Laboratories that scan samples with piezo-driven flexure stages need a bench controller which holds two stages on position at once. It is a DSP controller for nanopositioning stages. For each stage it reads the capacitive sensor, compares it with a command and drives the piezo. Commands come from a computer or as a voltage.

Operators change stage and signal cables often, so these belong on the front. Computer, trigger and power cables stay at the rear. Two controllers must stand side by side on a 450 mm shelf, and people put other instruments on top. The unit is wiped with a damp cloth and runs all day.

The maker is a small electronics firm. Two people assemble with hand tools, and special tooling for the whole product may cost at most €15,000. Yearly volume is 300.

| Need | Target or limit |
|---|---|
| Size over everything that stands out | 210 wide, 280 deep, 80 mm high at most |
| Mass | 2 kg at most |
| Drive to each stage | -30 to +150 V, 100 mA peak, both scanning continuously |
| Supply | 12 V adapter, 3 A at most, four-pin power DIN |
| Room | 10 to 40 °C |
| Load spread over the top | 150 N |
| Push on a plug | 50 N at a stage socket, 35 N at the USB socket |
| Openings | pass no 12 mm test finger |
| Reaching wearing parts | at most 4 screws, adjusted circuits stay covered |
| Parts and assembly | €900 |

Given connections, for each stage: one DA-15 socket with 4-40 UNC posts 33.3 mm apart, and BNC sockets to IEC 61169-8 for command and monitor. For the unit: USB type B, and a DE-9 trigger socket with posts 25.0 mm apart.

---

## Where 36 W goes

A piezo returns the energy it stores, so nearly all of the 12 V x 3 A = 36 W can end as heat in the case. I set the amplifier rails 10 V beyond the drive range, at +160 and -40 V. A 100 mA peak sine draws a mean of 100/π = 32 mA through that 200 V span, which is 6.4 W. An idle current of 2 mA adds 0.4 W. Each channel's output stage therefore sheds 6.8 W, continuously, in a 40 °C room.

The other cases are mechanical: 150 N on the top, 50 N on a stage plug, 35 N on the USB plug, and cables changed daily.

## Choosing the layout

| Question | Taken | Weighed | Why it loses |
|---|---|---|---|
| Getting heat out | fan, side vents, finned sinks | sealed case at the full 210 x 280 x 80 | top and sides give 0.137 m²; 36 W / (0.137 x 10 W/m²K) = 26 K, so the skin reaches 66 °C |
| Seat for the output transistors | two sinks on the board | the case floor | even at 210 x 280 mm, 13.6 W / (0.059 m² x 5 W/m²K) = 46 K, so the floor reaches 86 °C |
| Case | shallow extruded base, wrapped cover | one extruded tube | the board must be screwed down and adjusted from above; a 210 x 80 tube also needs a die for a 225 mm circle |
| Base | extrusion with solid edges | folded sheet | the edge of 2 mm sheet cannot hold an M3 thread |

The sockets of both panels are soldered to one main board, so only the fan needs a wire. On the front, one channel's two BNCs, lamp and stage socket take just under 80 mm. Two channels at 80 mm pitch, with a panel screw at each side, lead to a panel of 177.2 mm and a case of 185 mm.

## Getting the air through the fins

Air enters through 60 holes of 3.8 mm, 30 in each side near the front: 60 x 11.3 = 680 mm². It passes the sensor cards while still cool, then the heat sinks, and leaves through a 40 mm fan at the rear. I estimate 1.5 l/s, still to be measured. At that flow 36 W warms the air by 36 / (0.0015 x 1.2 x 1005) = 20 K, to 60 °C at worst.

Each sink has eleven 18 mm fins on one side and five 16 mm fins over the transistors on the other. Over 48 mm of length that is 26,700 mm² of fin. A thermostat shuts the channel down at 85 °C, which leaves 25 K. The fins must then reach 6.8 / (0.0267 x 25) = 10 W/m²K. Laminar flow in their 3.5 mm gaps gives about 7.5 x 0.028 / 0.007 = 30, if the air really goes through them. A baffle behind the sinks sends most of it there, with windows only at the fins.

## High voltage from 12 V

A flyback transformer on a bought E25 core feeds both rails. Its secondary is tapped, with 96 turns for +160 V and 24 for -40 V. The 0.5 mm gap and 8 primary turns give 4π x 10⁻⁷ x 64 x 51.8 x 10⁻⁶ / 0.0005 = 8.3 µH. At 100 kHz, 13.6 W is 136 µJ a pulse, so the peak current is √(2 x 136/8.3) = 5.7 A. The core sees 4π x 10⁻⁷ x 8 x 5.7 / 0.0005 = 0.11 T, well below saturation for power ferrite.

## Keeping the sensors quiet

The sensor circuits sit on two cards of 36 x 64 mm, 12 mm above the main board and close behind the stage sockets. A tinned steel shield covers each. The probe signal crosses in its own coaxial pair. Three pillars in a triangle let a card fit one way round only.

## Which panel locates the board

The front sockets take the daily handling, so they are clamped to the front panel: BNCs by nuts, stage sockets by hexagon posts. This panel therefore locates the board, and the board screws are tightened afterwards. At the rear every opening has clearance, and the trigger socket and power jack stand 0.5 mm back from the panel.

Each panel sits 7 mm inside a bezel. The power button stands 4.5 mm out of the panel, so it stays 2.5 mm behind the rim. Two screws hold each panel. They pass through brass spacers in the bezel's flange and go 7.8 mm into the base's solid edges. The spacers take the clamping force off the plastic and earth the panel, whose inner face must stay free of paint there.

## Carrying an instrument on top

The cover is 1.2 mm steel, with lips turned in under the base. Taken as a strip hinged at the sides, with 150 N spread evenly, it sags 5 x 150 x 177.6³ / (384 x 210,000 x 31.2) = 1.7 mm; the bent corners make it stiffer than that. The baffle stands 2.0 mm below it. A 2 mm cover would be stiffer but adds 0.44 kg, which takes the unit past 2 kg.

## Making 300 a year

The tooling limit points to one bezel that fits both ends: one mould, 600 pieces a year. The only other shaping tools are two extrusion dies. Everything in sheet is laser-cut.

| Piece | Material | Process | What it asks of the shape |
|---|---|---|---|
| Base | aluminium 6063-T6 | extruded, sawn, drilled, tapped, conversion-coated | constant section, room for profile tolerance |
| Cover | galvanised steel DX51D | laser-cut, bent, powder-coated outside | one bend radius, holes clear of bends |
| Bezels | ABS | injection moulded | draft both ways from the flange, no undercut |
| Panels | aluminium 6061-T6 | laser-cut, countersunk, powder-coated | a land under each countersink |
| Heat sinks | aluminium 6063-T6 | extruded, sawn, tapped, anodised | stout fins, open gaps |
| Baffle | flame-retardant polycarbonate | laser-cut | one flat sheet |
| Shields | steel DC01 | laser-cut, folded, tinned | open corners |
| Boards | FR4 | etched, placed, soldered | wide gaps at high voltage |
| Windings | copper | wound on the bobbin, varnished | margins beside the secondary |

Fan, guard, sockets, switch, lamps, bobbin, cores, transistors, thermostats, feet and fasteners are bought.

## Order of assembly

1. Press standoffs and clinch nuts into the base, stick on the feet, and press the spacers into the bezels.
2. Screw the transistors and thermostats to the sinks, the sinks to the board and the baffle to the sinks. Solder these, the transformer and the sockets.
3. Lay the board on the base. Fit the front bezel and panel, then posts and nuts, then the board screws.
4. Fit the pillars and sensor cards. Put the workshop's hood over the unit, then load the firmware and set the idle currents before the cover goes on.
5. Slide the cover on from the rear and screw it from below.
6. Fit the rear bezel, plug in the fan and screw on the rear panel that carries it.

## Check against the brief

| Target | Verdict |
|---|---|
| Size | met: 185 wide, 252 deep over the BNCs, 68.3 mm high on its feet, within 210, 280 and 80 mm; two side by side take 370 of the shelf's 450 mm |
| Mass | met: 1.63 kg of the 2 kg allowed |
| Drive | to be tested |
| Supply | to be tested; at an assumed 80 % efficiency the amplifiers take 13.6 / 0.8 = 17 of the 36 W |
| Room temperature | to be tested with both channels scanning at 40 °C |
| Top load | to be tested; spread evenly, it gives 1.7 mm sag against 2.0 mm of room, but the base bends a little as well, and if the cover touches, the baffle must be cut lower; a single hard foot in the middle is not covered |
| Plug push | to be tested; the USB socket relies on its solder joints and the board screws |
| Openings | met for the 12 mm finger: the guard's ring gaps are 4.5 mm, the fan's fixed hub lies behind its centre, and the vents are 3.8 mm |
| Wearing parts | met: two screws, of four allowed, free the rear panel with the fan, and the cover stays on; changing the fan then takes its own four screws. The transformer is then within reach, so bleed resistors on both rails and a warning to unplug first must still be added |
| Cost and tooling | not costed against €900 and €15,000; parts, hours, mould and dies must be priced before release; the shared bezel, laser-cut sheet and bought sockets serve it |
| Connections | met: all the given sockets are there, with posts 33.3 and 25.0 mm apart |
| Cable changes | not shown: the buyer must say how many, and the sockets be chosen for them |
| Running all day | not shown: the fan's rated life in 60 °C air must be looked up |
| Damp cloth | met on the painted top, which has no openings; at the side vents and the sockets the cloth must be wrung out well, and the manual must say so |
| Hand tools | met, with a hand-lever press for step 1 |

Weak spots still open:
- The baffle's edge gaps add up to about 670 mm², against some 1,470 mm² free in its windows, and air also slips under the board. If a thermostat trips in the 40 °C test, foam strips must close the gaps.
- The rear panel has only 1.1 mm between the jack and button holes.
- The panel countersinks end 0.35 mm from the panel's edge. A trial panel must show that this rim and the web above hold, or the holes must move.
- The trimmers can be reached only with the cover off, so any later adjustment needs the hood too.

Setting the idle currents puts hands beside bare rails with 200 V between them. It is therefore done under a hood of 3 mm clear polycarbonate, which belongs to the workshop and not to the unit. Open only below, it measures 200 x 400 x 90 mm inside and stands on the bench over the whole unit, plugs included. Blocks inside it fit round the front bezel and line it up. Above each trimmer a plastic trimming tool is held captive in the hood's top, so no other tool gets in. Leads leave through 8 mm notches in the rim, and the 12 V lead runs through a switch that opens when the hood is lifted. A voltmeter is clipped across the two rails before the power comes on. After switching off, the hood stays down until the meter reads under 30 V; neither rail can then hold more. No unit may be powered unless its cover and both panels are on, or it stands under this hood.

design.py (build123d, millimetres) builds the pieces and their assembly, and ends with product, the parts list, where each made piece names the folder of its shop programs. Its other words: bodies: what moves as one, the first standing still; joins: how the copies of a body hold; joints: a tree, each at 0 in the pose drawn; after: joints that move first; holds_by: the pair that keeps a setting, or hand, or load; stops: copies that meet at the end of a range; order: each copy with the way it comes from, and how far; show: about six seconds of the product at work; along: threaded on before the wire is fixed; in_place: wound, tied or threaded where it sits; yearly: how many are made in a year; spec: the ratings, loads, sizes and flows of such a product; harnesses: wires and cables with their ends, holds and runs, cut to length. Part 1 of 2:

FILE: design.py
"""Two-channel DSP controller for piezo nanopositioning stages. Its rear faces -y."""
from math import acos, cos, degrees, radians, sin, sqrt, tan

from build123d import *


# M3 fastenings
M3, M3_CORE, M3_CLOSE, M3_CLEAR, M3_LOOSE = 3, 2.5, 3.2, 3.4, 3.7
WASHER_D, WASHER_T, SUNK_HEAD_RIM = 6.2, 0.8, 0.4
HEAD_D, HEAD_H, NUT_AF, STANDOFF_D, STANDOFF_H, STANDOFF_KNURL = 5.6, 2.4, 5.5, 5.4, 5, 5.6
CLINCH_D, CLINCH_H, CLINCH_HOLE, CLINCH_SHANK = 6.3, 1.5, 4.2, 0.9

# Bezels
WIDTH, HEIGHT, LENGTH, CORNER_R = 185, 67, 240, 7.2
FLOOR_GAP = 1.3
MID_Z = FLOOR_GAP + HEIGHT / 2
BEZEL_D, BEZEL_TAPER, BEZEL_EDGE_R, ROOT_R, DRAFT, PLAY = 16, 4, 0.5, 0.2, 1.5, 0.3
WINDOW_W, WINDOW_H, WINDOW_R, FLANGE_T = 165, 55, 4, 2  # flange behind the panel
RIB_L, RIB_T, RIB_H, LEAD_IN = 168, 1.6, 4, 0.6  # steadies the cover's top
SPACER_D, SPACER_GRIP, EAR_D = 5, 0.04, 7.6  # metal through the flange: it bears the screw's clamp and earths the panel

# Panels
PANEL_W, PANEL_H, PANEL_R, PANEL_T, PANEL_Y = 177.2, 59.2, 3.5, 2, 7
INSIDE_Y = PANEL_Y + PANEL_T
SCREW_X, SCREW_Z, SEAT_W, SEAT_DEPTH, COUNTERSINK_D = 85.5, 15, 6, 0.2, 5.5

# Cover and base
BODY_W, BODY_H, BODY_Y = 180, 62, INSIDE_Y + FLANGE_T
BODY_L = LENGTH - 2 * BODY_Y
COVER_T, COVER_R, COVER_L = 1.2, 3.5, BODY_L - 1.2
LIP_W, LIP_GRID = 17, (156, 130, 2, 2)  # the cover turns in under the base and is screwed to it
VENT_D, VENT_PITCH, VENT_COLUMNS, VENT_ROWS, VENT_Y, VENT_DROP = 3.8, 5.6, 6, 5, 87.2, 34.7
BASE_W, BASE_T, BASE_R = 176.4, 2, 4  # a profile 1 mm over size still enters the cover
BEAD_H, BEAD_R, BEAD_THREAD, BEAD_DRILL = 6, 1, 9, 11  # solid edges, drilled in a jig for the panel screws
FOOT_D, FOOT_H, FOOT_GRID = 12, 5, (130, 186, 2, 2)

# Main board; heights of parts count from its top
BOARD_W, BOARD_L, BOARD_T, BOARD_R = 163, 221, 1.6, 1
BOARD_Z = FOOT_H + STANDOFF_H
TOP_Z = BOARD_Z + BOARD_T
LEAD_L, LEAD_PLAY, GRID = 3, 0.3, 2.54
SET_BACK = 0.5  # of D-sub and power jack from the rear panel: only the front panel locates the board

# Rear face
USB_X, USB_W, USB_H, USB_L, USB_WALL, USB_GAP = 1.5, 12, 11, 16.3, 0.4, 0.4  # USB 2.0 type B
IO_X, LAMP_X, LAMP_H, LAMP_D, LAMP_HOLE = 27.6, 48.6, 4.8, 2.9, 3.5
JACK_X, JACK_H, JACK_HOLE, JACK_BODY = 59.9, 7, 13.6, (15, 16, 14.5)  # four-pin power DIN
JACK_NOSE_D, JACK_NOSE_L, JACK_SLEEVE_D, JACK_BORE, JACK_CORE_D, JACK_DEPTH = 12.8, 3, 11, 10.2, 8.8, 10
BUTTON_X, BUTTON_H, BUTTON_HOLE = 73.3, 6.6, 11
CAP_D, CAP_L, CAP_OUT, STROKE = 9.5, 10, 6.5, 3
PLUNGER_W, PLUNGER_GRIP, SWITCH_Y, SWITCH_BODY = 3.3, 5, 7, (10, 18, 12)

# D-subs to IEC 60807, by their ways: width of the shell, distance of the 4-40 UNC posts
DSUB = {9: (16.3, 25), 15: (24.7, 33.3)}
DSUB_H, DSUB_SHELL_H, DSUB_NOSE, DSUB_T, DSUB_DEPTH, DSUB_EAR = 6.3, 7.9, 6, 0.4, 12.5, 5.8
DSUB_PITCH, DSUB_ROWS, DSUB_GAP, DSUB_LEAD_Y = 2.77, 2.84, 1.4, 9.1
POST_D, POST_L, POST_THREAD, POST_STUD, POST_SLOT, POST_ROOM = 4.2, 6, 2.85, 5, 5.4, 7  # the rear socket's own round posts
POST_AF, POST_DEPTH, STAGE_GAP = 4.75, 3.2, 1  # the front posts clamp panel and socket together

# Front face; x counts from the middle of a channel
CHANNELS = (40, -40)
BNC_XS, STAGE_X, STATUS_X, STATUS_H, STATUS_Y = (29.5, 9.5), -21.7, -5.7, 15.2, 15
BNC_H, BNC_BODY, BUSH_D, BUSH_FLAT, BUSH_L = 7.5, (14.7, 13.5, 15), 12.7, 5.7, 9  # 1/2-28 UNEF bush
BNC_D, BNC_BORE, BNC_OUT = 9.6, 8.4, 21  # IEC 61169-8
BNC_WASHER_D, BNC_WASHER_T, BNC_NUT_AF, BNC_NUT_T = 16, 0.5, 15, 2.4

# Fan and guard
FAN_X, FAN_Z, FAN_W, FAN_T, FAN_BORE, FAN_PITCH = -45.9, 38.1, 40, 10, 38, 32
HUB_D, LABEL_D, LABEL_T, STRUT_T, STRUT_X, STRUT_ANGLE = 22, 19, 0.2, 3, 10.8, 30
LEAD_WAY, LEAD_CLIP = (2, 1.8), 18
BLADES, BLADE_SWEEP, BLADE_R, BLADE_SECTION, SHAFT_D, BEARING_D, BEARING_L, ROTOR_GAP = 7, 42, 14.2, (8, 2), 2, 8, 7, 0.5
WIRE_D, RING_DS, APEX_R, KINK_R, EYE_R = 1.5, (27.5, 15.5), 7, 2, 2.6
GUARD_RISE, JOGGLE, EYE_ANGLE, WELD_SINK = 2, 45, 285, 0.3
TIE_X, TIE_Z, TIE_W, TIE_T, TIE_BRIDGE, TIE_SLOT = 25, 38, 12.5, 1, (6, 4, 3.5), (3, 1.5)  # holds the fan's lead away from the blades

# Inside
SINK_X, SINK_Y, SINK_L, SPINE_T, FIN_L, FIN_T, FIN_PITCH, FINS = 17, 127, 48, 6, 18, 1.3, 4.8, 11
UPPER_FINS, UPPER_FIN_L, FIN_ROOT_R, FIN_TIP_R = 5, 16, 1, 0.5
SINK_H = (FINS - 1) * FIN_PITCH + FIN_T
SINK_SCREW_YS, SINK_THREAD, SINK_DRILL = (-16, 16), 6, 8
SEAT_YS = (-18, -6, 6, 18)  # on a sink: P transistor, bias transistor, thermostat, N transistor
FET_HOLE_H, FET_LEGS_H, FET_W, FET_H, FET_TAB_T, FET_BODY_T, FET_BODY_H = 17.5, 4.8, 10.2, 16, 2.7, 4.7, 9.2
BAFFLE_W, BAFFLE_H, BAFFLE_T, BAFFLE_R, BAFFLE_GAP, BAFFLE_NOTCH, BAFFLE_RIM, BAFFLE_WEB, BAFFLE_SCREW_H = 175, 50, 1, 2, 1, 7, 6, 8, 34
CARD_Y, CARD_W, CARD_L, PILLAR_H, PILLAR_THREAD = 181, 36, 64, 12, 6
CARD_HOLES = [(-12, -28), (12, -28), (0, 28)]  # a card fits one way round only
HEADER_X, HEADER_Y, HEADER_BODY, HEADER_H, HEADER_PIN_D, HEADER_PIN_L, SOCKET_H, SOCKET_DEPTH = -6, 18, (12.7, 5), 2.5, 0.7, 11.5, 8.5, 6.5
COAX_X, COAX_FOOT, COAX_D, COAX_H, COAX_BORE, COAX_DEPTH = 9.7, (6.5, 6.5, 1.5), 5, 7, 3.6, 4  # MCX to IEC 61169-36, in line with the probe's pin
SHIELD_W, SHIELD_L, SHIELD_H, SHIELD_T, SHIELD_R = 32, 46, 6, 0.5, 0.5
COIL_X, COIL_Y, COIL_H = 50, 74, 11
CORE_W, CORE_L, CORE_LEG, CORE_WINDOW = 25, 12.6, 7.2, 17.8  # E25/13/7
TUBE_W, TUBE_R, RAIL_W, PIN_PITCH, PIN_ROW, PIN_D = 9.2, 1, 4, 5, 10, 1
COIL_L, COIL_T, COIL_MARGIN, TAIL_D, TAIL_DROP, AIR_GAP = 15.6, 1.1, 1.8, 0.8, 6, 0.5
BOARD_SCREWS = [(-76, 17), (12, 32), (47, 32), (76, 40), (-76, 96), (76, 96), *[(c + sum(BNC_XS) / 2, 209) for c in CHANNELS]]
PILLARS = [(c + STAGE_X + x, CARD_Y + y) for c in CHANNELS for x, y in CARD_HOLES]
COVER_SCREWS = [(at.position.X, LENGTH / 2 + at.position.Y) for at in GridLocations(*LIP_GRID)]
SINK_SCREWS = [(c + SINK_X, SINK_Y + y) for c in CHANNELS for y in SINK_SCREW_YS]

ON, UNDER, BEHIND = (Align.CENTER, Align.CENTER, Align.MIN), (Align.CENTER, Align.CENTER, Align.MAX), (Align.CENTER, Align.MIN, Align.MIN)


def dsub_ways(ways):
    """The contacts as seen from outside, pin 1 at the upper right."""
    rows = (((ways + 1) // 2, DSUB_ROWS / 2), (ways // 2, -DSUB_ROWS / 2))
    return [(((count - 1) / 2 - i) * DSUB_PITCH, up) for count, up in rows for i in range(count)]


# Leads of the soldered parts in the order of their pin numbers: x, y, diameter
DSUB_LEADS = {n: [(x, DSUB_LEAD_Y + up, 0.7) for x, up in dsub_ways(n)] + [(s * span / 2, DSUB_LEAD_Y, 2.7) for s in (-1, 1)] for n, (_, span) in DSUB.items()}
USB_LEADS = [(1.25, 12.9, 0.6), (-1.25, 12.9, 0.6), (-1.25, 10.9, 0.6), (1.25, 10.9, 0.6), (-6, 8.2, 2), (6, 8.2, 2)]
JACK_LEADS = [(2.7, 14.6, 1.2), (2.7, 11, 1.2), (-2.7, 14.6, 1.2), (-2.7, 11, 1.2), (-6.3, 5, 1.9), (6.3, 5, 1.9), (0, 5, 1.9)]
SWITCH_LEADS = [(-2.5, 21, 1.3), (2.5, 21, 1.3), (-3.5, 10, 1), (3.5, 10, 1)]
BNC_LEADS = [(0, 12.3, 0.7), (GRID, 12.3, 0.7), (-2 * GRID, 7.2, 1.7), (2 * GRID, 7.2, 1.7)]
LAMP_LEADS = [(s * GRID / 2, 6, 0.5) for s in (-1, 1)]
STATUS_LEADS = [(x, STATUS_Y, d) for x, _, d in LAMP_LEADS]
FET_LEADS = [(-FET_TAB_T, y, 0.8) for y in (GRID, 0, -GRID)]
THERMOSTAT_LEADS = FET_LEADS[::2]
BOBBIN_LEADS = [(s * i * PIN_PITCH, -s * PIN_ROW, PIN_D) for s in (1, -1) for i in range(-2, 3)]
HEADER_LEADS = [(i * GRID, s * GRID / 2, HEADER_PIN_D) for i in range(-2, 3) for s in (-1, 1)]
COAX_LEADS = [(0, 0, 0.9), *[(x, y, 0.9) for x in (-GRID, GRID) for y in (-GRID, GRID)]]


def leads(table, up=0):
    """Adds a part's leads, which go down through the board."""
    for x, y, d in table:
        with Locations((x, y, up)):
            Cylinder(d / 2, LEAD_L + up, align=UNDER)


def lead_holes(table):
    for x, y, d in table:
        with Locations((x, y)):
            Circle((d + LEAD_PLAY) / 2, mode=Mode.SUBTRACT)


def facing(height, y=0):
    """A plane that looks out through the panel, at a part's axis."""
    return Plane((0, y, height), x_dir=(1, 0, 0), z_dir=(0, -1, 0))


def hexagon(across_flats):
    return RegularPolygon(across_flats / 2, 6, major_radius=False)


def d_outline(ways, grow=0):
    with BuildSketch() as outline:
        Trapezoid(DSUB[ways][0] + 1, DSUB_SHELL_H, 80, rotation=180)
        fillet(outline.vertices(), 2.5)
        if grow:
            offset(amount=grow)
    return outline.sketch


def bush_outline(grow=0):
    with BuildSketch() as outline:
        Circle(BUSH_D / 2 + grow)
        split(bisect_by=Plane.XZ.offset(-BUSH_FLAT - grow))
    return outline.sketch


# ---- Case

def make_bezel():
    seat_z = BEZEL_D - INSIDE_Y
    flange = Plane.XY.offset(seat_z - FLANGE_T)
    with BuildPart() as bezel:
        with BuildSketch():
            RectangleRounded(WIDTH, HEIGHT, CORNER_R)
        extrude(amount=BEZEL_D, taper=BEZEL_TAPER)
        with BuildSketch(Plane.XY.offset(BEZEL_D)):  # recess for the panel
            RectangleRounded(PANEL_W, PANEL_H, PANEL_R)
            offset(amount=PLAY + INSIDE_Y * tan(radians(DRAFT)))
        extrude(amount=INSIDE_Y, dir=(0, 0, -1), taper=DRAFT, mode=Mode.SUBTRACT)
        fillet(bezel.edges().group_by(Axis.Z)[-1], BEZEL_EDGE_R)
        with BuildSketch():  # sleeve round cover and base
            RectangleRounded(BODY_W, BODY_H, COVER_R + COVER_T)
            offset(amount=PLAY + flange.origin.Z * tan(radians(DRAFT)))
        extrude(amount=flange.origin.Z, taper=DRAFT, mode=Mode.SUBTRACT)
        chamfer(bezel.faces().sort_by(Axis.Z)[0].inner_wires()[0].edges(), LEAD_IN)
        for z in (seat_z, seat_z - FLANGE_T):
            fillet(bezel.edges().filter_by_position(Axis.Z, z - 0.1, z + 0.1), ROOT_R)
        with BuildSketch(flange):
            RectangleRounded(WINDOW_W, WINDOW_H, WINDOW_R)
            with Locations((0, SCREW_Z - MID_Z)), GridLocations(2 * SCREW_X, 0, 2, 1):
                Circle(EAR_D / 2, mode=Mode.SUBTRACT)
                Circle((SPACER_D - SPACER_GRIP) / 2)
        extrude(amount=FLANGE_T, mode=Mode.SUBTRACT)
        with BuildSketch(flange), Locations((0, BODY_H / 2 - COVER_T - PLAY - RIB_T / 2)):
            Rectangle(RIB_L, RIB_T)
        extrude(amount=RIB_H, dir=(0, 0, -1), taper=DRAFT)
        tip, *_, root = bezel.edges(Select.LAST).group_by(Axis.Z)
        fillet(root, ROOT_R)
        chamfer(bezel.edges().sort_by_distance(tip.sort_by(Axis.Y)[-1].center())[0], LEAD_IN)
    return bezel.part


def base_section():
    bead_z = SCREW_Z - FOOT_H
    with BuildSketch() as section:
        with Locations((0, bead_z)):
            RectangleRounded(BASE_W, 2 * bead_z, BASE_R)
            offset(amount=-BASE_T, mode=Mode.SUBTRACT)
        split(bisect_by=Plane.XZ.offset(-bead_z))
        with Locations((-SCREW_X, bead_z), (SCREW_X, bead_z)):
            RectangleRounded(BASE_W - 2 * SCREW_X, BEAD_H, BEAD_R)
    return section.sketch


def make_base():
    with BuildPart() as base:
        with BuildSketch(facing(0, BODY_Y)):
            add(base_section())
        extrude(amount=-BODY_L)
        with Locations([end * outward(x, BODY_Y, SCREW_Z - FOOT_H) for end in ENDS for x in (-SCREW_X, SCREW_X)]):
            CounterBoreHole(M3_CORE / 2, M3 / 2, BEAD_THREAD, BEAD_DRILL)
        with Locations(BOARD_SCREWS + PILLARS):
            Hole(STANDOFF_D / 2)
        with Locations(COVER_SCREWS):
            Hole(CLINCH_HOLE / 2)
    return base.part


def channel_section(width, height, t, r):
    """Sheet bent to a U that opens downward, its edges on y = 0."""
    with BuildSketch() as section:
        RectangleRounded(width, 2 * height, r + t)
        offset(amount=-t, mode=Mode.SUBTRACT)
        split(bisect_by=Plane.XZ, keep=Keep.BOTTOM)
    return section.sketch


def make_cover():
    with BuildPart() as cover:
        with BuildSketch(Plane.XZ):
            RectangleRounded(BODY_W, BODY_H, COVER_R + COVER_T)
            offset(amount=-COVER_T, mode=Mode.SUBTRACT)
            Rectangle(BODY_W - 2 * LIP_W, BODY_H, align=(Align.CENTER, Align.MAX), mode=Mode.SUBTRACT)
        extrude(amount=COVER_L / 2, both=True)
        with BuildSketch(Plane.YZ), Locations((VENT_Y, BODY_H / 2 - VENT_DROP)), GridLocations(VENT_PITCH, VENT_PITCH, VENT_COLUMNS, VENT_ROWS):
            Circle(VENT_D / 2)
        extrude(amount=BODY_W, both=True, mode=Mode.SUBTRACT)
        with BuildSketch(), GridLocations(*LIP_GRID):
            Circle(M3_LOOSE / 2)
        extrude(amount=-BODY_H, mode=Mode.SUBTRACT)
    return cover.part


def rear_cutouts():
    with BuildSketch() as cutouts:
        with Locations((FAN_X, FAN_Z - TOP_Z)):
            Circle(FAN_BORE / 2)
            with GridLocations(FAN_PITCH, FAN_PITCH, 2, 2):
                Circle(M3_CLEAR / 2)
        with Locations((USB_X, USB_H / 2)):
            RectangleRounded(USB_W + 2 * USB_GAP, USB_H + 2 * USB_GAP, USB_GAP)
        with Locations((IO_X, DSUB_H)):
            add(d_outline(9, DSUB_GAP))
            SlotOverall(DSUB[9][1] + POST_ROOM, POST_SLOT)
        for x, height, d in ((LAMP_X, LAMP_H, LAMP_HOLE), (JACK_X, JACK_H, JACK_HOLE), (BUTTON_X, BUTTON_H, BUTTON_HOLE)):
            with Locations((x, height)):
                Circle(d / 2)
    return cutouts.sketch


def front_cutouts():
    with BuildSketch() as cutouts, Locations([(-c, 0) for c in CHANNELS]):
        with Locations([(-x, BNC_H) for x in BNC_XS]):
            add(bush_outline(PLAY))
        with Locations((-STAGE_X, DSUB_H)):
            add(d_outline(15, STAGE_GAP))
            with GridLocations(DSUB[15][1], 0, 2, 1):
                Circle(M3_CLEAR / 2)
        with Locations((-STATUS_X, STATUS_H)):
            Circle(LAMP_HOLE / 2)
    return cutouts.sketch


def panel(cutouts):
    """Seen from outside; the origin lies on the inner face, level with the board's top."""
    screws = [(s * SCREW_X, SCREW_Z - TOP_Z) for s in (-1, 1)]
    outside = Plane.XY.offset(PANEL_T)
    with BuildPart() as plate:
        with BuildSketch():
            with Locations((0, MID_Z - TOP_Z)):
                RectangleRounded(PANEL_W, PANEL_H, PANEL_R)
            add(cutouts, mode=Mode.SUBTRACT)
        extrude(amount=PANEL_T)
        with BuildSketch(outside):  # screw seats, open to the edge
            for x, y in screws:
                SlotCenterPoint((1.5 * x, y), (x, y), SEAT_W)
        extrude(amount=-SEAT_DEPTH, mode=Mode.SUBTRACT)
        with Locations(outside.offset(-SEAT_DEPTH)), Locations(screws):
            CounterSinkHole(M3_CLEAR / 2, COUNTERSINK_D / 2, counter_sink_angle=90)
    return plate.part


def make_rear_panel():
    return panel(rear_cutouts())


def make_front_panel():
    return panel(front_cutouts())


def make_foot():
    with BuildPart() as foot:
        Cone(FOOT_D / 2 - 1, FOOT_D / 2, FOOT_H, align=UNDER)
    return foot.part


# ---- Fan and guard

def leg_bends():
    """Half a guard leg from its apex to the eye: feed, turn about the wire, bend angle, radius."""
    slope, neck = radians(JOGGLE), acos(KINK_R / (KINK_R + EYE_R))
    ramp = (GUARD_RISE - 2 * KINK_R * (1 - cos(slope))) / sin(slope)
    joggle = 2 * KINK_R * sin(slope) + ramp * cos(slope)
    spoke = FAN_PITCH / sqrt(2) - APEX_R - joggle - (KINK_R + EYE_R) * sin(neck)
    return [(0, 0, 45, APEX_R), (spoke, 90, JOGGLE, KINK_R), (ramp, 180, JOGGLE, KINK_R), (0, 90, degrees(neck), KINK_R), (0, 180, EYE_ANGLE, EYE_R)]


def leg_path():
    """The middle of the wire from apex to tip."""
    frame = Location((APEX_R * (sqrt(2) - 1), 0, WIRE_D / 2 + GUARD_RISE)) * Rot(Z=90) * Rot(X=180)
    edges = []
    for feed, turn, angle, radius in leg_bends():
        if feed:
            edges.append(frame * Edge.make_line((0, 0), (feed, 0)))
        frame *= Pos(X=feed) * Rot(X=turn)
        along = [frame * Pos(Y=radius) * Rot(Z=a) * Pos(Y=-radius) for a in (0, angle / 2, angle)]
        edges.append(Edge.make_three_point_arc(*(p.position for p in along)))
        frame = along[-1]
    return Wire(edges)


def make_fan_guard():
    path = leg_path()
    with BuildPart() as guard:
        with BuildSketch(Plane(path @ 0, z_dir=path % 0)):
            Circle(WIRE_D / 2)
        sweep(path=path)
        mirror(about=Plane.XZ)
        mirror(about=Plane.YZ)
        with Locations((0, 0, GUARD_RISE - WIRE_D / 2 + WELD_SINK)):
            for diameter in RING_DS:
                Torus(diameter / 2, WIRE_D / 2)
    return guard.part


def make_tie_mount():
    with BuildPart() as mount:
        Box(TIE_W, TIE_W, TIE_T, align=ON)
        Box(*TIE_BRIDGE, align=ON)
        with Locations((0, 0, TIE_T)):
            Box(TIE_SLOT[0], TIE_W, TIE_SLOT[1], align=ON, mode=Mode.SUBTRACT)
    return mount.part


def make_fan():
    """The outlet side, with hub and struts, lies on z = 0."""
    along_strut = (Align.CENTER, Align.MAX, Align.MAX)
    with BuildPart() as fan:
        with BuildSketch():
            RectangleRounded(FAN_W, FAN_W, 3)
            Circle(FAN_BORE / 2, mode=Mode.SUBTRACT)
        extrude(amount=-FAN_T)
        Cylinder(HUB_D / 2, STRUT_T, align=UNDER)
        with PolarLocations(STRUT_X - 1, 4, STRUT_ANGLE):
            Box(1.6, 17, STRUT_T, align=along_strut)
        with PolarLocations(STRUT_X, 1, STRUT_ANGLE):  # the wide strut carries the leads
            with Locations((0, 1)):
                Box(LEAD_WAY[0] + 1.2, 19, STRUT_T, align=along_strut)
            Box(LEAD_WAY[0], FAN_W, LEAD_WAY[1], align=along_strut, mode=Mode.SUBTRACT)
        Cylinder(BEARING_D / 2, BEARING_L, align=UNDER)
        Hole(LABEL_D / 2, LABEL_T)
        Hole(SHAFT_D / 2)
        with GridLocations(FAN_PITCH, FAN_PITCH, 2, 2):
            Hole(M3_CLEAR / 2)
    return fan.part


def make_fan_seal():
    """The foil disc that shuts the bearing."""
    with BuildPart() as seal:
        Cylinder(LABEL_D / 2, LABEL_T, align=UNDER)
    return seal.part


def make_fan_rotor():
    """Its closed end lies on z = 0."""
    depth = FAN_T - STRUT_T - 2 * ROTOR_GAP
    with BuildPart() as blade:
        for z, angle in ((PLAY, 0), (depth - PLAY, BLADE_SWEEP)):
            with BuildSketch(Plane.XY.offset(z)), PolarLocations(BLADE_R, 1, angle):
                Rectangle(*BLADE_SECTION)
        loft()
    with BuildPart() as rotor:
        Cylinder(HUB_D / 2, depth, align=ON)
        with PolarLocations(0, BLADES):
            add(blade.part)
        with Locations((0, 0, FAN_T - ROTOR_GAP - BEARING_L - 0.1)):
            Cylinder(BEARING_D / 2 + ROTOR_GAP, depth, align=ON, mode=Mode.SUBTRACT)
        Cylinder(SHAFT_D / 2 - 0.03, FAN_T - 3 * ROTOR_GAP, align=ON)
    return rotor.part


# ---- Boards and what is built on them

def make_main_board():
    with BuildPart() as board:
        with BuildSketch():
            with Locations((0, LENGTH / 2)):
                RectangleRounded(BOARD_W, BOARD_L, BOARD_R)
            with Locations(BOARD_SCREWS + PILLARS + SINK_SCREWS):
                Circle(M3_CLEAR / 2, mode=Mode.SUBTRACT)
            for place, table, _ in SOLDERED.values():
                with Locations(Pos(Z=-TOP_Z) * place):
                    lead_holes(table)
        extrude(amount=BOARD_T)
    return board.part


def make_sensor_card():
    with BuildPart() as card:
        with BuildSketch():
            RectangleRounded(CARD_W, CARD_L, BOARD_R)
            with Locations(CARD_HOLES):
                Circle(M3_LOOSE / 2, mode=Mode.SUBTRACT)
            for place, table, _ in ON_CARD.values():
                with Locations(place):
                    lead_holes(table)
        extrude(amount=BOARD_T)
    return card.part


def make_shield():
    with BuildPart() as shield:
        for plane, across, along in ((Plane.XZ, SHIELD_W, SHIELD_L), (Plane.YZ, SHIELD_L, SHIELD_W)):
            with BuildSketch(plane):
                add(channel_section(across, SHIELD_H, SHIELD_T, SHIELD_R))
            extrude(amount=along / 2 - SHIELD_R - SHIELD_T, both=True)
    return shield.part


def sink_section():
    with BuildSketch() as section:
        Rectangle(SPINE_T, SINK_H, align=(Align.CENTER, Align.MIN))
        with Locations((SPINE_T / 2 + FIN_L / 2, SINK_H / 2)), GridLocations(0, FIN_PITCH, 1, FINS):
            Rectangle(FIN_L, FIN_T)
        with Locations([(-SPINE_T / 2 - UPPER_FIN_L / 2, SINK_H - FIN_T / 2 - i * FIN_PITCH) for i in range(UPPER_FINS)]):  # over the transistors
            Rectangle(UPPER_FIN_L, FIN_T)
        fillet([v for v in section.vertices() if abs(v.X) < SPINE_T and v.Y > FIN_ROOT_R], FIN_ROOT_R)
        fillet([v for v in section.vertices() if abs(v.X) > UPPER_FIN_L], FIN_TIP_R)
    return section.sketch


def make_heat_sink():
    with BuildPart() as sink:
        with BuildSketch(Plane.XZ):
            add(sink_section())
        extrude(amount=SINK_L / 2, both=True)
        with Locations([(0, y) for y in SINK_SCREW_YS]):
            Cylinder(M3 / 2, SINK_THREAD, align=ON, mode=Mode.SUBTRACT)
            Cylinder(M3_CORE / 2, SINK_DRILL, align=ON, mode=Mode.SUBTRACT)
        with Locations(Plane.YZ), Locations([(y, FET_HOLE_H) for y in SEAT_YS]):
            Hole(M3 / 2)
        with Locations(facing(BAFFLE_SCREW_H, -SINK_L / 2)):
            CounterBoreHole(M3_CORE / 2, M3 / 2, SINK_THREAD, SINK_DRILL)
    return sink.part


def make_to220(table):
    """TO-220 with an insulated back, which lies on x = 0."""
    from_back = (Align.MAX, Align.CENTER, Align.MIN)
    with BuildPart() as pack:
        with Locations((0, 0, FET_LEGS_H)):
            Box(FET_TAB_T, FET_W, FET_H, align=from_back)
            Box(FET_BODY_T, FET_W, FET_BODY_H, align=from_back)
        with Locations(Plane.YZ), Locations((0, FET_HOLE_H)):
            Hole(M3_CLOSE / 2)
        leads(table, up=FET_LEGS_H)
    return pack.part


def make_baffle():
    """It shuts the case's section behind the heat sinks, so that the fan draws through their fins. The board's top is y = 0."""
    standing, hanging = (Align.CENTER, Align.MIN), (Align.CENTER, Align.MAX)
    with BuildPart() as baffle:
        with BuildSketch() as outline:
            with Locations((0, BAFFLE_GAP)):
                Rectangle(BOARD_W, BAFFLE_H, align=standing)
            with Locations((0, BAFFLE_GAP + BAFFLE_H)):
                Rectangle(BAFFLE_W, BAFFLE_H - BAFFLE_NOTCH, align=hanging)
            fillet(outline.vertices(), BAFFLE_R)
            with Locations([(c + SINK_X, 0) for c in CHANNELS]):
                for side, width, height in ((1, FIN_L, SINK_H - 2 * BAFFLE_RIM), (-1, UPPER_FIN_L, UPPER_FINS * FIN_PITCH - BAFFLE_RIM)):
                    with Locations((side * (BAFFLE_WEB + width) / 2, SINK_H - BAFFLE_RIM)):
                        RectangleRounded(width, height, BAFFLE_R, align=hanging, mode=Mode.SUBTRACT)
                with Locations((0, BAFFLE_SCREW_H)):
                    Circle(M3_LOOSE / 2, mode=Mode.SUBTRACT)
        extrude(amount=BAFFLE_T)
    return baffle.part


def make_bobbin():
    with BuildPart() as bobbin:
        with Locations((0, 0, COIL_H)):
            Box(CORE_WINDOW - 0.4, CORE_WINDOW, CORE_WINDOW - 0.4)
            Box(CORE_W, COIL_L, CORE_W, mode=Mode.SUBTRACT)
        with BuildSketch(facing(COIL_H)):
            RectangleRounded(TUBE_W, TUBE_W, TUBE_R)
        extrude(amount=COIL_L / 2, both=True)
        with Locations((0, 0, COIL_H)):
            Box(CORE_LEG + PLAY, CORE_W, CORE_LEG + PLAY, mode=Mode.SUBTRACT)
        Box(2 * TAIL_D, CORE_W, COIL_H - TUBE_W / 2 - PLAY, align=ON, mode=Mode.SUBTRACT)  # wire slots
        with GridLocations(0, COIL_L + RAIL_W, 1, 2):
            Box(CORE_W, RAIL_W, RAIL_W, align=ON)
        leads(BOBBIN_LEADS, up=COIL_H - TAIL_DROP + TAIL_D)
    return bobbin.part


def winding(layer, length, side, tapped=False):
    """A layer on the bobbin's tube; its ends run to the outer pins on one side, and a tap to the middle pin."""
    middle, start_y, pin_y = TUBE_W / 2 + (layer - 0.5) * COIL_T, side * (length / 2 - TAIL_D), side * (PIN_ROW - PIN_D / 2)
    tails = [[(s * middle, start_y, 0), (s * middle, start_y, -TAIL_DROP), (s * 2 * PIN_PITCH, start_y, -TAIL_DROP), (s * 2 * PIN_PITCH, pin_y, -TAIL_DROP)] for s in (-1, 1)]
    with BuildPart() as coil:
        with BuildSketch(Plane.XZ):
            for build, mode in ((layer * COIL_T, Mode.ADD), ((layer - 1) * COIL_T, Mode.SUBTRACT)):
                RectangleRounded(TUBE_W + 2 * build, TUBE_W + 2 * build, TUBE_R + build, mode=mode)
        extrude(amount=length / 2, both=True)
        for points in tails:
            with BuildLine() as tail:
                FilletPolyline(points, radius=TAIL_D)
            with BuildSketch(Plane(points[0])):
                Circle(TAIL_D / 2)
            sweep(path=tail.wire())
        if tapped:
            with BuildSketch(facing(-middle, pin_y)):
                Circle(TAIL_D / 2)
            extrude(amount=pin_y)
    return coil.part


def make_primary_winding():
    return winding(1, COIL_L, -1)


def make_secondary_winding():
    return winding(2, COIL_L - 2 * COIL_MARGIN, 1, tapped=True)


def make_core_half():
    with BuildPart() as core:
        with BuildSketch():
            Rectangle(CORE_W, CORE_L, align=(Align.CENTER, Align.MIN))
            Rectangle(CORE_WINDOW, CORE_WINDOW, mode=Mode.SUBTRACT)
            with Locations((0, CORE_L)):
                Rectangle(CORE_LEG, CORE_L - AIR_GAP / 2, align=(Align.CENTER, Align.MAX))
        extrude(amount=CORE_LEG / 2, both=True)
    return core.part


def make_card_socket():
    with BuildPart() as socket:
        Box(*HEADER_BODY, SOCKET_H, align=ON)
        with Locations([(x, y, SOCKET_H) for x, y, _ in HEADER_LEADS]):
            Hole(HEADER_PIN_D / 2, SOCKET_DEPTH)
        leads(HEADER_LEADS)
    return socket.part


def make_card_header():
    """It hangs under the card, whose underside is z = 0."""
    with BuildPart() as header:
        Box(*HEADER_BODY, HEADER_H, align=UNDER)
        with Locations([(x, y, LEAD_L) for x, y, _ in HEADER_LEADS]):
            Cylinder(HEADER_PIN_D / 2, HEADER_PIN_L, align=UNDER)
    return header.part


def make_probe_jack():
    with BuildPart() as jack:
        Box(*COAX_FOOT, align=ON)
        Cylinder(COAX_D / 2, COAX_H, align=ON)
        with Locations((0, 0, COAX_H)):
            Hole(COAX_BORE / 2, COAX_DEPTH)
        leads(COAX_LEADS)
    return jack.part


def make_probe_plug():
    with BuildPart() as plug:
        Box(*COAX_FOOT, align=ON)
        Cylinder(COAX_D / 2, PILLAR_H - COAX_H - PLAY, align=ON)
        Cylinder(COAX_BORE / 2, PILLAR_H - COAX_H + COAX_DEPTH - PLAY, align=ON)
        leads(COAX_LEADS)
    return plug.part


# ---- Sockets, switch and lamps: the origin lies on the board's top, at the panel's inner face or SET_BACK behind it

def make_dsub_shell(ways):
    span = DSUB[ways][1]
    with BuildPart() as shell:
        with BuildSketch(facing(DSUB_H)):
            RectangleRounded(span + DSUB_EAR, 2 * DSUB_H, 1)
            with GridLocations(span, 0, 2, 1):
                Circle(1.55, mode=Mode.SUBTRACT)
        extrude(amount=-DSUB_T)
        with BuildSketch(facing(DSUB_H)):
            add(d_outline(ways))
        extrude(amount=DSUB_NOSE)
        with BuildSketch(facing(DSUB_H)):
            add(d_outline(ways, -DSUB_T))
        extrude(amount=DSUB_NOSE, both=True, mode=Mode.SUBTRACT)
    return shell.part


def make_dsub_socket(ways):
    span = DSUB[ways][1]
    with BuildPart() as socket:
        with Locations((0, DSUB_T, 0)):
            Box(span + DSUB_EAR, DSUB_DEPTH - DSUB_T, 2 * DSUB_H, align=BEHIND)
        with BuildSketch(facing(DSUB_H, DSUB_T)):
            add(d_outline(ways, -DSUB_T))
        extrude(amount=DSUB_NOSE + DSUB_T)
        with Locations(facing(DSUB_H, -DSUB_NOSE)), Locations(dsub_ways(ways)):
            CounterSinkHole(0.55, 0.95, DSUB_NOSE)
        with Locations(facing(DSUB_H, DSUB_T)), GridLocations(span, 0, 2, 1):
            Hole(POST_THREAD / 2, POST_STUD + 1)
        leads(DSUB_LEADS[ways])
    return socket.part


def make_trigger_post():
    with BuildPart() as post:
        Cylinder(POST_D / 2, POST_L, align=ON)
        chamfer(post.edges().sort_by(Axis.Z)[-1], 0.2)
        Cylinder(POST_THREAD / 2, POST_STUD, align=UNDER)
        with Locations((0, 0, POST_L)):
            Hole(POST_THREAD / 2, POST_L - 1)
    return post.part


def make_jack_post():
    """Its shoulder lies on the panel; z = 0 is the socket's flange."""
    with BuildPart() as post:
        with BuildSketch(Plane.XY.offset(PANEL_T)):
            hexagon(POST_AF)
        extrude(amount=POST_L - PANEL_T)
        Cone(POST_AF / 2 + POST_L, POST_AF / 2 - 0.1, POST_L, align=ON, mode=Mode.INTERSECT)
        with Locations((0, 0, PANEL_T)):
            Cylinder(POST_THREAD / 2, PANEL_T + POST_STUD, align=UNDER)
        with Locations((0, 0, POST_L)):
            Hole(POST_THREAD / 2, POST_DEPTH)
    return post.part


def usb_mouth():
    """The 8.45 x 7.78 opening of USB type B."""
    with BuildSketch() as mouth:
        Rectangle(8.45, 7.78)
        chamfer(mouth.vertices().group_by(Axis.Y)[-1], 1.5)
    return mouth.sketch


def make_usb_shell():
    with BuildPart() as shell:
        with Locations((0, -PANEL_T, 0)):
            Box(USB_W, USB_L, USB_H, align=BEHIND)
        with Locations((0, USB_WALL - PANEL_T, 0)):
            Box(USB_W - 2 * USB_WALL, USB_L - 2 * USB_WALL, USB_H - USB_WALL, align=BEHIND, mode=Mode.SUBTRACT)
        with BuildSketch(facing(USB_H / 2, -PANEL_T)):
            add(usb_mouth())
        extrude(amount=-USB_WALL, mode=Mode.SUBTRACT)
        leads(USB_LEADS[4:])
    return shell.part


def make_usb_socket():
    mouth = facing(USB_H / 2, USB_WALL - PANEL_T)
    with BuildPart() as socket:
        with Locations((0, mouth.origin.Y, 0)):
            Box(USB_W - 2 * USB_WALL, USB_L - 2 * USB_WALL, USB_H - USB_WALL, align=BEHIND)
        with BuildSketch(mouth):
            add(usb_mouth())
            Rectangle(5.6, 3.2, mode=Mode.SUBTRACT)  # tongue
        extrude(amount=-8.5, mode=Mode.SUBTRACT)
        leads(USB_LEADS[:4])
    return socket.part


def make_power_jack():
    with BuildPart() as jack:
        Box(*JACK_BODY, align=BEHIND)
        with Locations(facing(JACK_H)):
            Cylinder(JACK_NOSE_D / 2, JACK_NOSE_L, align=ON)
        with BuildSketch(facing(JACK_H, -JACK_NOSE_L)):
            Circle(JACK_SLEEVE_D / 2)
            Circle(JACK_CORE_D / 2, mode=Mode.SUBTRACT)
            with PolarLocations(JACK_CORE_D / 2, 3, 0, 270):  # keyways
                Rectangle(2, 2.4)
            with Locations((-1.9, 1), (1.9, 1), (-1.4, -2.2), (1.4, -2.2)):
                Circle(0.85)
        extrude(amount=-JACK_DEPTH, mode=Mode.SUBTRACT)
        leads(JACK_LEADS[:-1])
        add(make_jack_sleeve(), mode=Mode.SUBTRACT)
    return jack.part


def make_jack_sleeve():
    with BuildPart() as sleeve:
        with BuildSketch(facing(JACK_H, -JACK_NOSE_L)):
            Circle(JACK_SLEEVE_D / 2)
            Circle(JACK_BORE / 2, mode=Mode.SUBTRACT)
        extrude(amount=-JACK_DEPTH)
        leads(JACK_LEADS[-1:], up=JACK_H - (JACK_SLEEVE_D + JACK_BORE) / 4)
    return sleeve.part


def make_bnc_socket():
    with BuildPart() as socket:
        Box(*BNC_BODY, align=BEHIND)
        with BuildSketch(facing(BNC_H)):
            add(bush_outline())
            Circle(BNC_D / 2, mode=Mode.SUBTRACT)
        extrude(amount=BUSH_L)
        leads(BNC_LEADS)
    return socket.part


def make_bnc_barrel():
    with BuildPart() as barrel:
        with Locations(facing(BNC_H)):
            Cylinder(BNC_D / 2, BNC_OUT, align=ON)
        with Locations((0, 4.2 - BNC_OUT, BNC_H)):  # bayonet studs
            Cylinder(1, 11)
        with Locations(facing(BNC_H, -BNC_OUT)):
            Hole(BNC_BORE / 2, 8.4)
        with Locations(facing(BNC_H)):
            Cylinder(2.35, BNC_OUT - 3.2, align=ON)
        with Locations(facing(BNC_H, -BNC_OUT)):
            Hole(0.7, 9)
    return barrel.part


def make_bnc_washer():
    with BuildPart() as washer:
        Cylinder(BNC_WASHER_D / 2, BNC_WASHER_T, align=ON)
        Hole(BUSH_D / 2 + 0.1)
    return washer.part


def make_bnc_nut():
    with BuildPart() as nut:
        with BuildSketch():
            hexagon(BNC_NUT_AF)
        extrude(amount=BNC_NUT_T)
        Hole(BUSH_D / 2)
    return nut.part


def make_power_switch():
    with BuildPart() as switch:
        with Locations((0, SWITCH_Y, 0)):
            Box(*SWITCH_BODY, align=BEHIND)
        with BuildSketch(facing(BUTTON_H, SWITCH_Y)):
            Rectangle(PLUNGER_W + 0.1, PLUNGER_W + 0.1)
        extrude(amount=-2 * PLUNGER_GRIP - STROKE, mode=Mode.SUBTRACT)
        leads(SWITCH_LEADS)
    return switch.part


def make_switch_plunger():
    back, tip = SWITCH_Y + 2 * PLUNGER_GRIP, CAP_L - CAP_OUT - PLUNGER_GRIP
    with BuildPart() as plunger:
        with BuildSketch(facing(BUTTON_H, back)):
            Rectangle(PLUNGER_W, PLUNGER_W)
        extrude(amount=back - tip)
    return plunger.part


def make_button_cap():
    with BuildPart() as cap:
        with Locations(facing(BUTTON_H, CAP_L - CAP_OUT)):
            Cylinder(CAP_D / 2, CAP_L, align=ON)
            Box(PLUNGER_W - 0.04, PLUNGER_W - 0.04, PLUNGER_GRIP, align=ON, mode=Mode.SUBTRACT)
        fillet(cap.edges().sort_by(Axis.Y)[0], 0.4)
    return cap.part


def lamp(height, table):
    """A 3 mm LED on formed leads; its dome ends just under the panel's face."""
    flange_y = 3
    with BuildPart() as led:
        with Locations(facing(height, flange_y)):
            Cylinder(LAMP_D / 2, 4.8, align=ON)
            Cylinder(1.9, 1, align=ON)
        fillet(led.edges().sort_by(Axis.Y)[0], 1.3)
        for x, y, d in table:
            with Locations((x, flange_y, height - 0.3)):
                Box(0.6, y + d - flange_y, 0.6, align=BEHIND)
        leads(table, up=height)
    return led.part


def make_power_lamp():
    return lamp(LAMP_H, LAMP_LEADS)


def make_status_lamp():
    return lamp(STATUS_H, STATUS_LEADS)


def make_lamp_holder():
    with BuildPart() as holder:
        with BuildSketch():
            with Locations((0, STATUS_Y)):
                Rectangle(4.6, 3)
            for x, y, d in STATUS_LEADS:
                with Locations((x, y)):
                    Circle(d / 2, mode=Mode.SUBTRACT)
        extrude(amount=STATUS_H - 0.3)
    return holder.part


# ---- Fasteners

def cross_recess(top):
    with BuildPart() as recess:
        with Locations((0, 0, top)):
            with PolarLocations(0, 2, 0, 180):
                Box(M3, 0.7, 1.6, align=UNDER)
            Cone(0.5, M3 / 2, 1.6, align=UNDER, mode=Mode.INTERSECT)
    return recess.part


def make_pan_screw(length):
    """ISO 7045."""
    with BuildPart() as screw:
        Cylinder(HEAD_D / 2, HEAD_H, align=ON)
        fillet(screw.edges().sort_by(Axis.Z)[-1], 1.3)
        Cylinder(M3 / 2, length, align=UNDER)
        add(cross_recess(HEAD_H), mode=Mode.SUBTRACT)
    return screw.part


def make_panel_screw():
    """ISO 7046."""
    with BuildPart() as screw:
        Cylinder(COUNTERSINK_D / 2, SUNK_HEAD_RIM, align=UNDER)
        with Locations((0, 0, -SUNK_HEAD_RIM)):
            Cone(M3 / 2, COUNTERSINK_D / 2, (COUNTERSINK_D - M3) / 2, align=UNDER)
        Cylinder(M3 / 2, 12, align=UNDER)
        add(cross_recess(0), mode=Mode.SUBTRACT)
    return screw.part


def make_lock_nut():
    """ISO 10511."""
    with BuildPart() as nut:
        with BuildSketch():
            hexagon(NUT_AF)
        extrude(amount=2.4)
        Cylinder(2.5, 4, align=ON)
        Hole(M3 / 2)
    return nut.part


def make_spring_washer():
    """DIN 127, pressed flat."""
    with BuildPart() as washer:
        Cylinder(WASHER_D / 2, WASHER_T, align=ON)
        Hole(M3_CLOSE / 2)
    return washer.part


def make_spacer():
    with BuildPart() as spacer:
        Cylinder(SPACER_D / 2, FLANGE_T, align=ON)
        Hole(M3_CLOSE / 2)
    return spacer.part


def make_clinch_nut():
    with BuildPart() as nut:
        Cylinder(CLINCH_D / 2, CLINCH_H, align=ON)
        Cylinder(CLINCH_HOLE / 2, CLINCH_SHANK, align=UNDER)
        Hole(M3 / 2)
    return nut.part


def make_standoff():
    with BuildPart() as standoff:
        Cylinder(STANDOFF_D / 2, STANDOFF_H, align=ON)
        Cylinder(STANDOFF_KNURL / 2, CLINCH_SHANK, align=ON)  # the serrated head, which bites flush into the base
        Hole(M3 / 2)
    return standoff.part


def make_pillar():
    with BuildPart() as pillar:
        with BuildSketch():
            hexagon(NUT_AF)
        extrude(amount=PILLAR_H)
        Cylinder(M3 / 2, PILLAR_THREAD, align=UNDER)
        with Locations((0, 0, PILLAR_H)):
            Hole(M3 / 2, PILLAR_THREAD)
    return pillar.part


# ---- Places

def outward(x, y, z):
    """At the rear, with the piece's z pointing out of the case."""
    return Location((x, y, z), (90, 0, 0))

TO_FRONT = Location((0, LENGTH, 0), (0, 0, 180))
ENDS = (Location(), TO_FRONT)
AT_USB, AT_LAMP, AT_SWITCH = (Pos(x, INSIDE_Y, TOP_Z) for x in (USB_X, LAMP_X, BUTTON_X))
AT_IO, AT_JACK = (Pos(x, INSIDE_Y + SET_BACK, TOP_Z) for x in (IO_X, JACK_X))
AT_BNCS, AT_STAGES, AT_STATUS = ([TO_FRONT * Pos(-c - x, INSIDE_Y, TOP_Z) for c in CHANNELS for x in xs] for xs in (BNC_XS, [STAGE_X], [STATUS_X]))
AT_POSTS = [at * outward(s * DSUB[ways][1] / 2, 0, DSUB_H) for at, ways in zip([AT_IO, *AT_STAGES], (9, 15, 15)) for s in (-1, 1)]
AT_SINKS = [Pos(c + SINK_X, SINK_Y, TOP_Z) for c in CHANNELS]
AT_SEATS = [at * Pos(-SPINE_T / 2, y) for at in AT_SINKS for y in SEAT_YS]
AT_P, AT_BIAS, AT_THERMOSTATS, AT_N = (AT_SEATS[i::len(SEAT_YS)] for i in range(len(SEAT_YS)))
AT_TABS = [at * Pos(-FET_TAB_T, 0, FET_HOLE_H) * Rot(Y=-90) for at in AT_SEATS]
AT_BAFFLE = outward(0, SINK_Y - SINK_L / 2, TOP_Z)
AT_TIE = Location((TIE_X, INSIDE_Y, TIE_Z), (-90, 0, 90))
AT_CARDS = [Pos(c + STAGE_X, CARD_Y, TOP_Z + PILLAR_H) for c in CHANNELS]
AT_HEADER, AT_COAX = Pos(HEADER_X, HEADER_Y), Pos(COAX_X, HEADER_Y)
AT_SOCKETS, AT_PROBES = ([at * on_card * Pos(Z=-PILLAR_H) for at in AT_CARDS] for on_card in (AT_HEADER, AT_COAX))
AT_BOBBIN = Pos(COIL_X, COIL_Y, TOP_Z)
AT_COIL = AT_BOBBIN * Pos(Z=COIL_H)
AT_FAN, AT_GUARD = outward(FAN_X, INSIDE_Y, FAN_Z), outward(FAN_X, PANEL_Y, FAN_Z)
AT_LEAD_WAY = AT_FAN * Rot(Z=STRUT_ANGLE) * Pos(STRUT_X, 0, -LEAD_WAY[1] / 2)
FAN_HOLES = GridLocations(FAN_PITCH, FAN_PITCH, 2, 2).locations

# Pieces that are soldered into the main board and the sensor cards, by their reference: place, leads, name
SOLDERED = {"J1": (AT_JACK, JACK_LEADS, "Power jack"), "J2": (AT_USB, USB_LEADS, "USB socket"), "J3": (AT_IO, DSUB_LEADS[9], "Trigger socket"),
            "SW1": (AT_SWITCH, SWITCH_LEADS, "Power switch"), "D1": (AT_LAMP, LAMP_LEADS, "Power lamp"), "T1": (AT_BOBBIN, BOBBIN_LEADS, "Bobbin")}
for i, n in enumerate("12"):
    SOLDERED |= {f"J{n}01": (AT_BNCS[2 * i], BNC_LEADS, "BNC socket"), f"J{n}02": (AT_BNCS[2 * i + 1], BNC_LEADS, "BNC socket"),
                 f"J{n}03": (AT_STAGES[i], DSUB_LEADS[15], "Stage socket"), f"J{n}04": (AT_SOCKETS[i], HEADER_LEADS, "Card socket"),
                 f"J{n}05": (AT_PROBES[i], COAX_LEADS, "Probe jack"), f"D{n}01": (AT_STATUS[i], STATUS_LEADS, "Status lamp"),
                 f"Q{n}01": (AT_P[i], FET_LEADS, "P transistor"), f"Q{n}02": (AT_N[i], FET_LEADS, "N transistor"),
                 f"Q{n}09": (AT_BIAS[i], FET_LEADS, "Bias transistor"), f"SW{n}01": (AT_THERMOSTATS[i], THERMOSTAT_LEADS, "Thermostat")}
ON_CARD = {"J1": (AT_HEADER, HEADER_LEADS, "Card header"), "J2": (AT_COAX, COAX_LEADS, "Probe plug")}

if __name__ == "__main__":
    bezel, short_screw, transistor = make_bezel(), make_pan_screw(6), make_to220(FET_LEADS)
    assembly = Compound(children=[
        Pos(Z=FOOT_H) * make_base(),  # Base-1
        Pos(0, LENGTH / 2, MID_Z) * make_cover(),  # Cover-1
        *[Pos(x, y, FOOT_H + BASE_T) * make_clinch_nut() for x, y in COVER_SCREWS],  # Clinch nut
        *[Pos(x, y, FOOT_H - COVER_T) * Rot(X=180) * make_pan_screw(5) for x, y in COVER_SCREWS],  # Cover screw
        *[end * outward(0, BEZEL_D, MID_Z) * bezel for end in ENDS],  # Bezel
        *[end * outward(x, BODY_Y, SCREW_Z) * make_spacer() for end in ENDS for x in (-SCREW_X, SCREW_X)],  # Spacer
        outward(0, INSIDE_Y, TOP_Z) * make_rear_panel(),  # Rear panel-1
        TO_FRONT * outward(0, INSIDE_Y, TOP_Z) * make_front_panel(),  # Front panel-1
        *[end * outward(x, PANEL_Y + SEAT_DEPTH - SUNK_HEAD_RIM, SCREW_Z) * make_panel_screw() for end in ENDS for x in (-SCREW_X, SCREW_X)],  # Panel screw
        *[Pos(0, LENGTH / 2, FOOT_H) * at * make_foot() for at in GridLocations(*FOOT_GRID).locations],  # Foot
        *[Pos(x, y, FOOT_H) * make_standoff() for x, y in BOARD_SCREWS + PILLARS],  # Standoff
        AT_FAN * make_fan(),  # Fan-1
        AT_FAN * make_fan_seal(),  # Fan seal-1
        AT_FAN * Pos(Z=ROTOR_GAP - FAN_T) * make_fan_rotor(),  # Fan rotor-1
        AT_GUARD * make_fan_guard(),  # Fan guard-1
        AT_TIE * make_tie_mount(),  # Tie mount-1
        *[AT_GUARD * at * Pos(Z=WIRE_D) * make_pan_screw(20) for at in FAN_HOLES],  # Fan screw
        *[AT_FAN * at * Pos(Z=-FAN_T) * Rot(X=180) * make_lock_nut() for at in FAN_HOLES],  # Lock nut
        Pos(Z=BOARD_Z) * make_main_board(),  # Main board-1
        *[Pos(x, y, TOP_Z) * short_screw for x, y in BOARD_SCREWS],  # Board screw
        AT_USB * make_usb_socket(),  # USB socket-1
        AT_USB * make_usb_shell(),  # USB shell-1
        AT_IO * make_dsub_socket(9),  # Trigger socket-1
        AT_IO * make_dsub_shell(9),  # Trigger shell-1
        *[at * make_trigger_post() for at in AT_POSTS[:2]],  # Trigger post
        AT_LAMP * make_power_lamp(),  # Power lamp-1
        AT_JACK * make_power_jack(),  # Power jack-1
        AT_JACK * make_jack_sleeve(),  # Jack sleeve-1
        AT_SWITCH * make_power_switch(),  # Power switch-1
        AT_SWITCH * make_switch_plunger(),  # Switch plunger-1
        AT_SWITCH * make_button_cap(),  # Button cap-1
        *[at * make_bnc_socket() for at in AT_BNCS],  # BNC socket
        *[at * make_bnc_barrel() for at in AT_BNCS],  # BNC barrel
        *[at * outward(0, -PANEL_T, BNC_H) * make_bnc_washer() for at in AT_BNCS],  # BNC washer
        *[at * outward(0, -PANEL_T - BNC_WASHER_T, BNC_H) * make_bnc_nut() for at in AT_BNCS],  # BNC nut
        *[at * make_dsub_socket(15) for at in AT_STAGES],  # Stage socket
        *[at * make_dsub_shell(15) for at in AT_STAGES],  # Stage shell
        *[at * make_jack_post() for at in AT_POSTS[2:]],  # Jack post
        *[at * make_status_lamp() for at in AT_STATUS],  # Status lamp
        *[at * make_lamp_holder() for at in AT_STATUS],  # Lamp holder
        *[at * make_heat_sink() for at in AT_SINKS],  # Heat sink
        *[Pos(x, y, BOARD_Z) * Rot(X=180) * short_screw for x, y in SINK_SCREWS],  # Sink screw
        AT_BAFFLE * make_baffle(),  # Baffle-1
        *[AT_BAFFLE * Pos(c + SINK_X, BAFFLE_SCREW_H, BAFFLE_T) * short_screw for c in CHANNELS],  # Baffle screw
        *[at * transistor for at in AT_P],  # P transistor
        *[at * transistor for at in AT_N],  # N transistor
        *[at * transistor for at in AT_BIAS],  # Bias transistor
        *[at * make_to220(THERMOSTAT_LEADS) for at in AT_THERMOSTATS],  # Thermostat
        *[at * make_spring_washer() for at in AT_TABS],  # Spring washer
        *[at * Pos(Z=WASHER_T) * make_pan_screw(8) for at in AT_TABS],  # Transistor screw
        AT_BOBBIN * make_bobbin(),  # Bobbin-1
        AT_COIL * make_primary_winding(),  # Primary winding-1
        AT_COIL * make_secondary_winding(),  # Secondary winding-1
        *[AT_COIL * Rot(Z=angle) * make_core_half() for angle in (0, 180)],  # Core half
        *[Pos(x, y, TOP_Z) * make_pillar() for x, y in PILLARS],  # Pillar
        *[at * make_card_socket() for at in AT_SOCKETS],  # Card socket
        *[at * make_sensor_card() for at in AT_CARDS],  # Sensor card
        *[at * AT_HEADER * make_card_header() for at in AT_CARDS],  # Card header
        *[at * make_probe_jack() for at in AT_PROBES],  # Probe jack
        *[at * AT_COAX * Rot(X=180) * make_probe_plug() for at in AT_CARDS],  # Probe plug
        *[at * Pos(Z=BOARD_T) * make_shield() for at in AT_CARDS],  # Shield
        *[at * Pos(x, y, BOARD_T) * short_screw for at in AT_CARDS for x, y in CARD_HOLES],  # Card screw
    ])


# ---- The product

UP, DOWN, REAR, FRONT, LEFT, RIGHT = [0, 0, 1], [0, 0, -1], [0, -1, 0], [0, 1, 0], [-1, 0, 0], [1, 0, 0]
CASE_GREY, BLACK, NICKEL = "#c2c2b6 paint", "black plastic", "nickel"


def copies(name, last, first=1):
    return [f"{name}-{n}" for n in range(first, last + 1)]


def put(names, way, travel=30):
    return {"put": names, "from": way, "travel": travel}


def made(folder, material, finish):
    return {"folder": folder, "material": material, "finish": finish}


def bought(name, material, finish, *threads):
    return {"bought": name, "material": material, "finish": finish, "threads": list(threads)}


def thread(male, d, pitch, start, end):
    return {"male": male, "d": d, "pitch": pitch, "from": start, "to": end}


def post_threads(ways):  # metal inserts in the socket's body
    return [thread(False, POST_THREAD, 0.635, [x, DSUB_T, DSUB_H], [x, DSUB_T + POST_STUD + 1, DSUB_H]) for x in (-DSUB[ways][1] / 2, DSUB[ways][1] / 2)]


def on_lead_way(distance):
    return list((AT_LEAD_WAY * Pos(Y=-distance)).position)


FAN = "brushless fan 40 x 40 x 10, 12 V 1 W"
SWITCH = "latching push switch, right angle, 30 V 5 A"
USB = "USB type B socket, right angle"
JACK = "four-pin power DIN socket, right angle, 7.5 A"
BNC = "BNC socket, insulated, right angle"
DE9, DA15 = "D-sub DE-9 socket, right angle", "D-sub DA-15 socket, right angle"
STATUS = "red/green indicator LED, 3 mm, on a nylon holder, 2 V 5 mA"
ON_SINK = ("P transistor", "Bias transistor", "Thermostat", "N transistor")  # screwed on with heat sink compound

product = {
    "name": "Two-channel nanopositioning stage DSP controller",
    "yearly": 300,
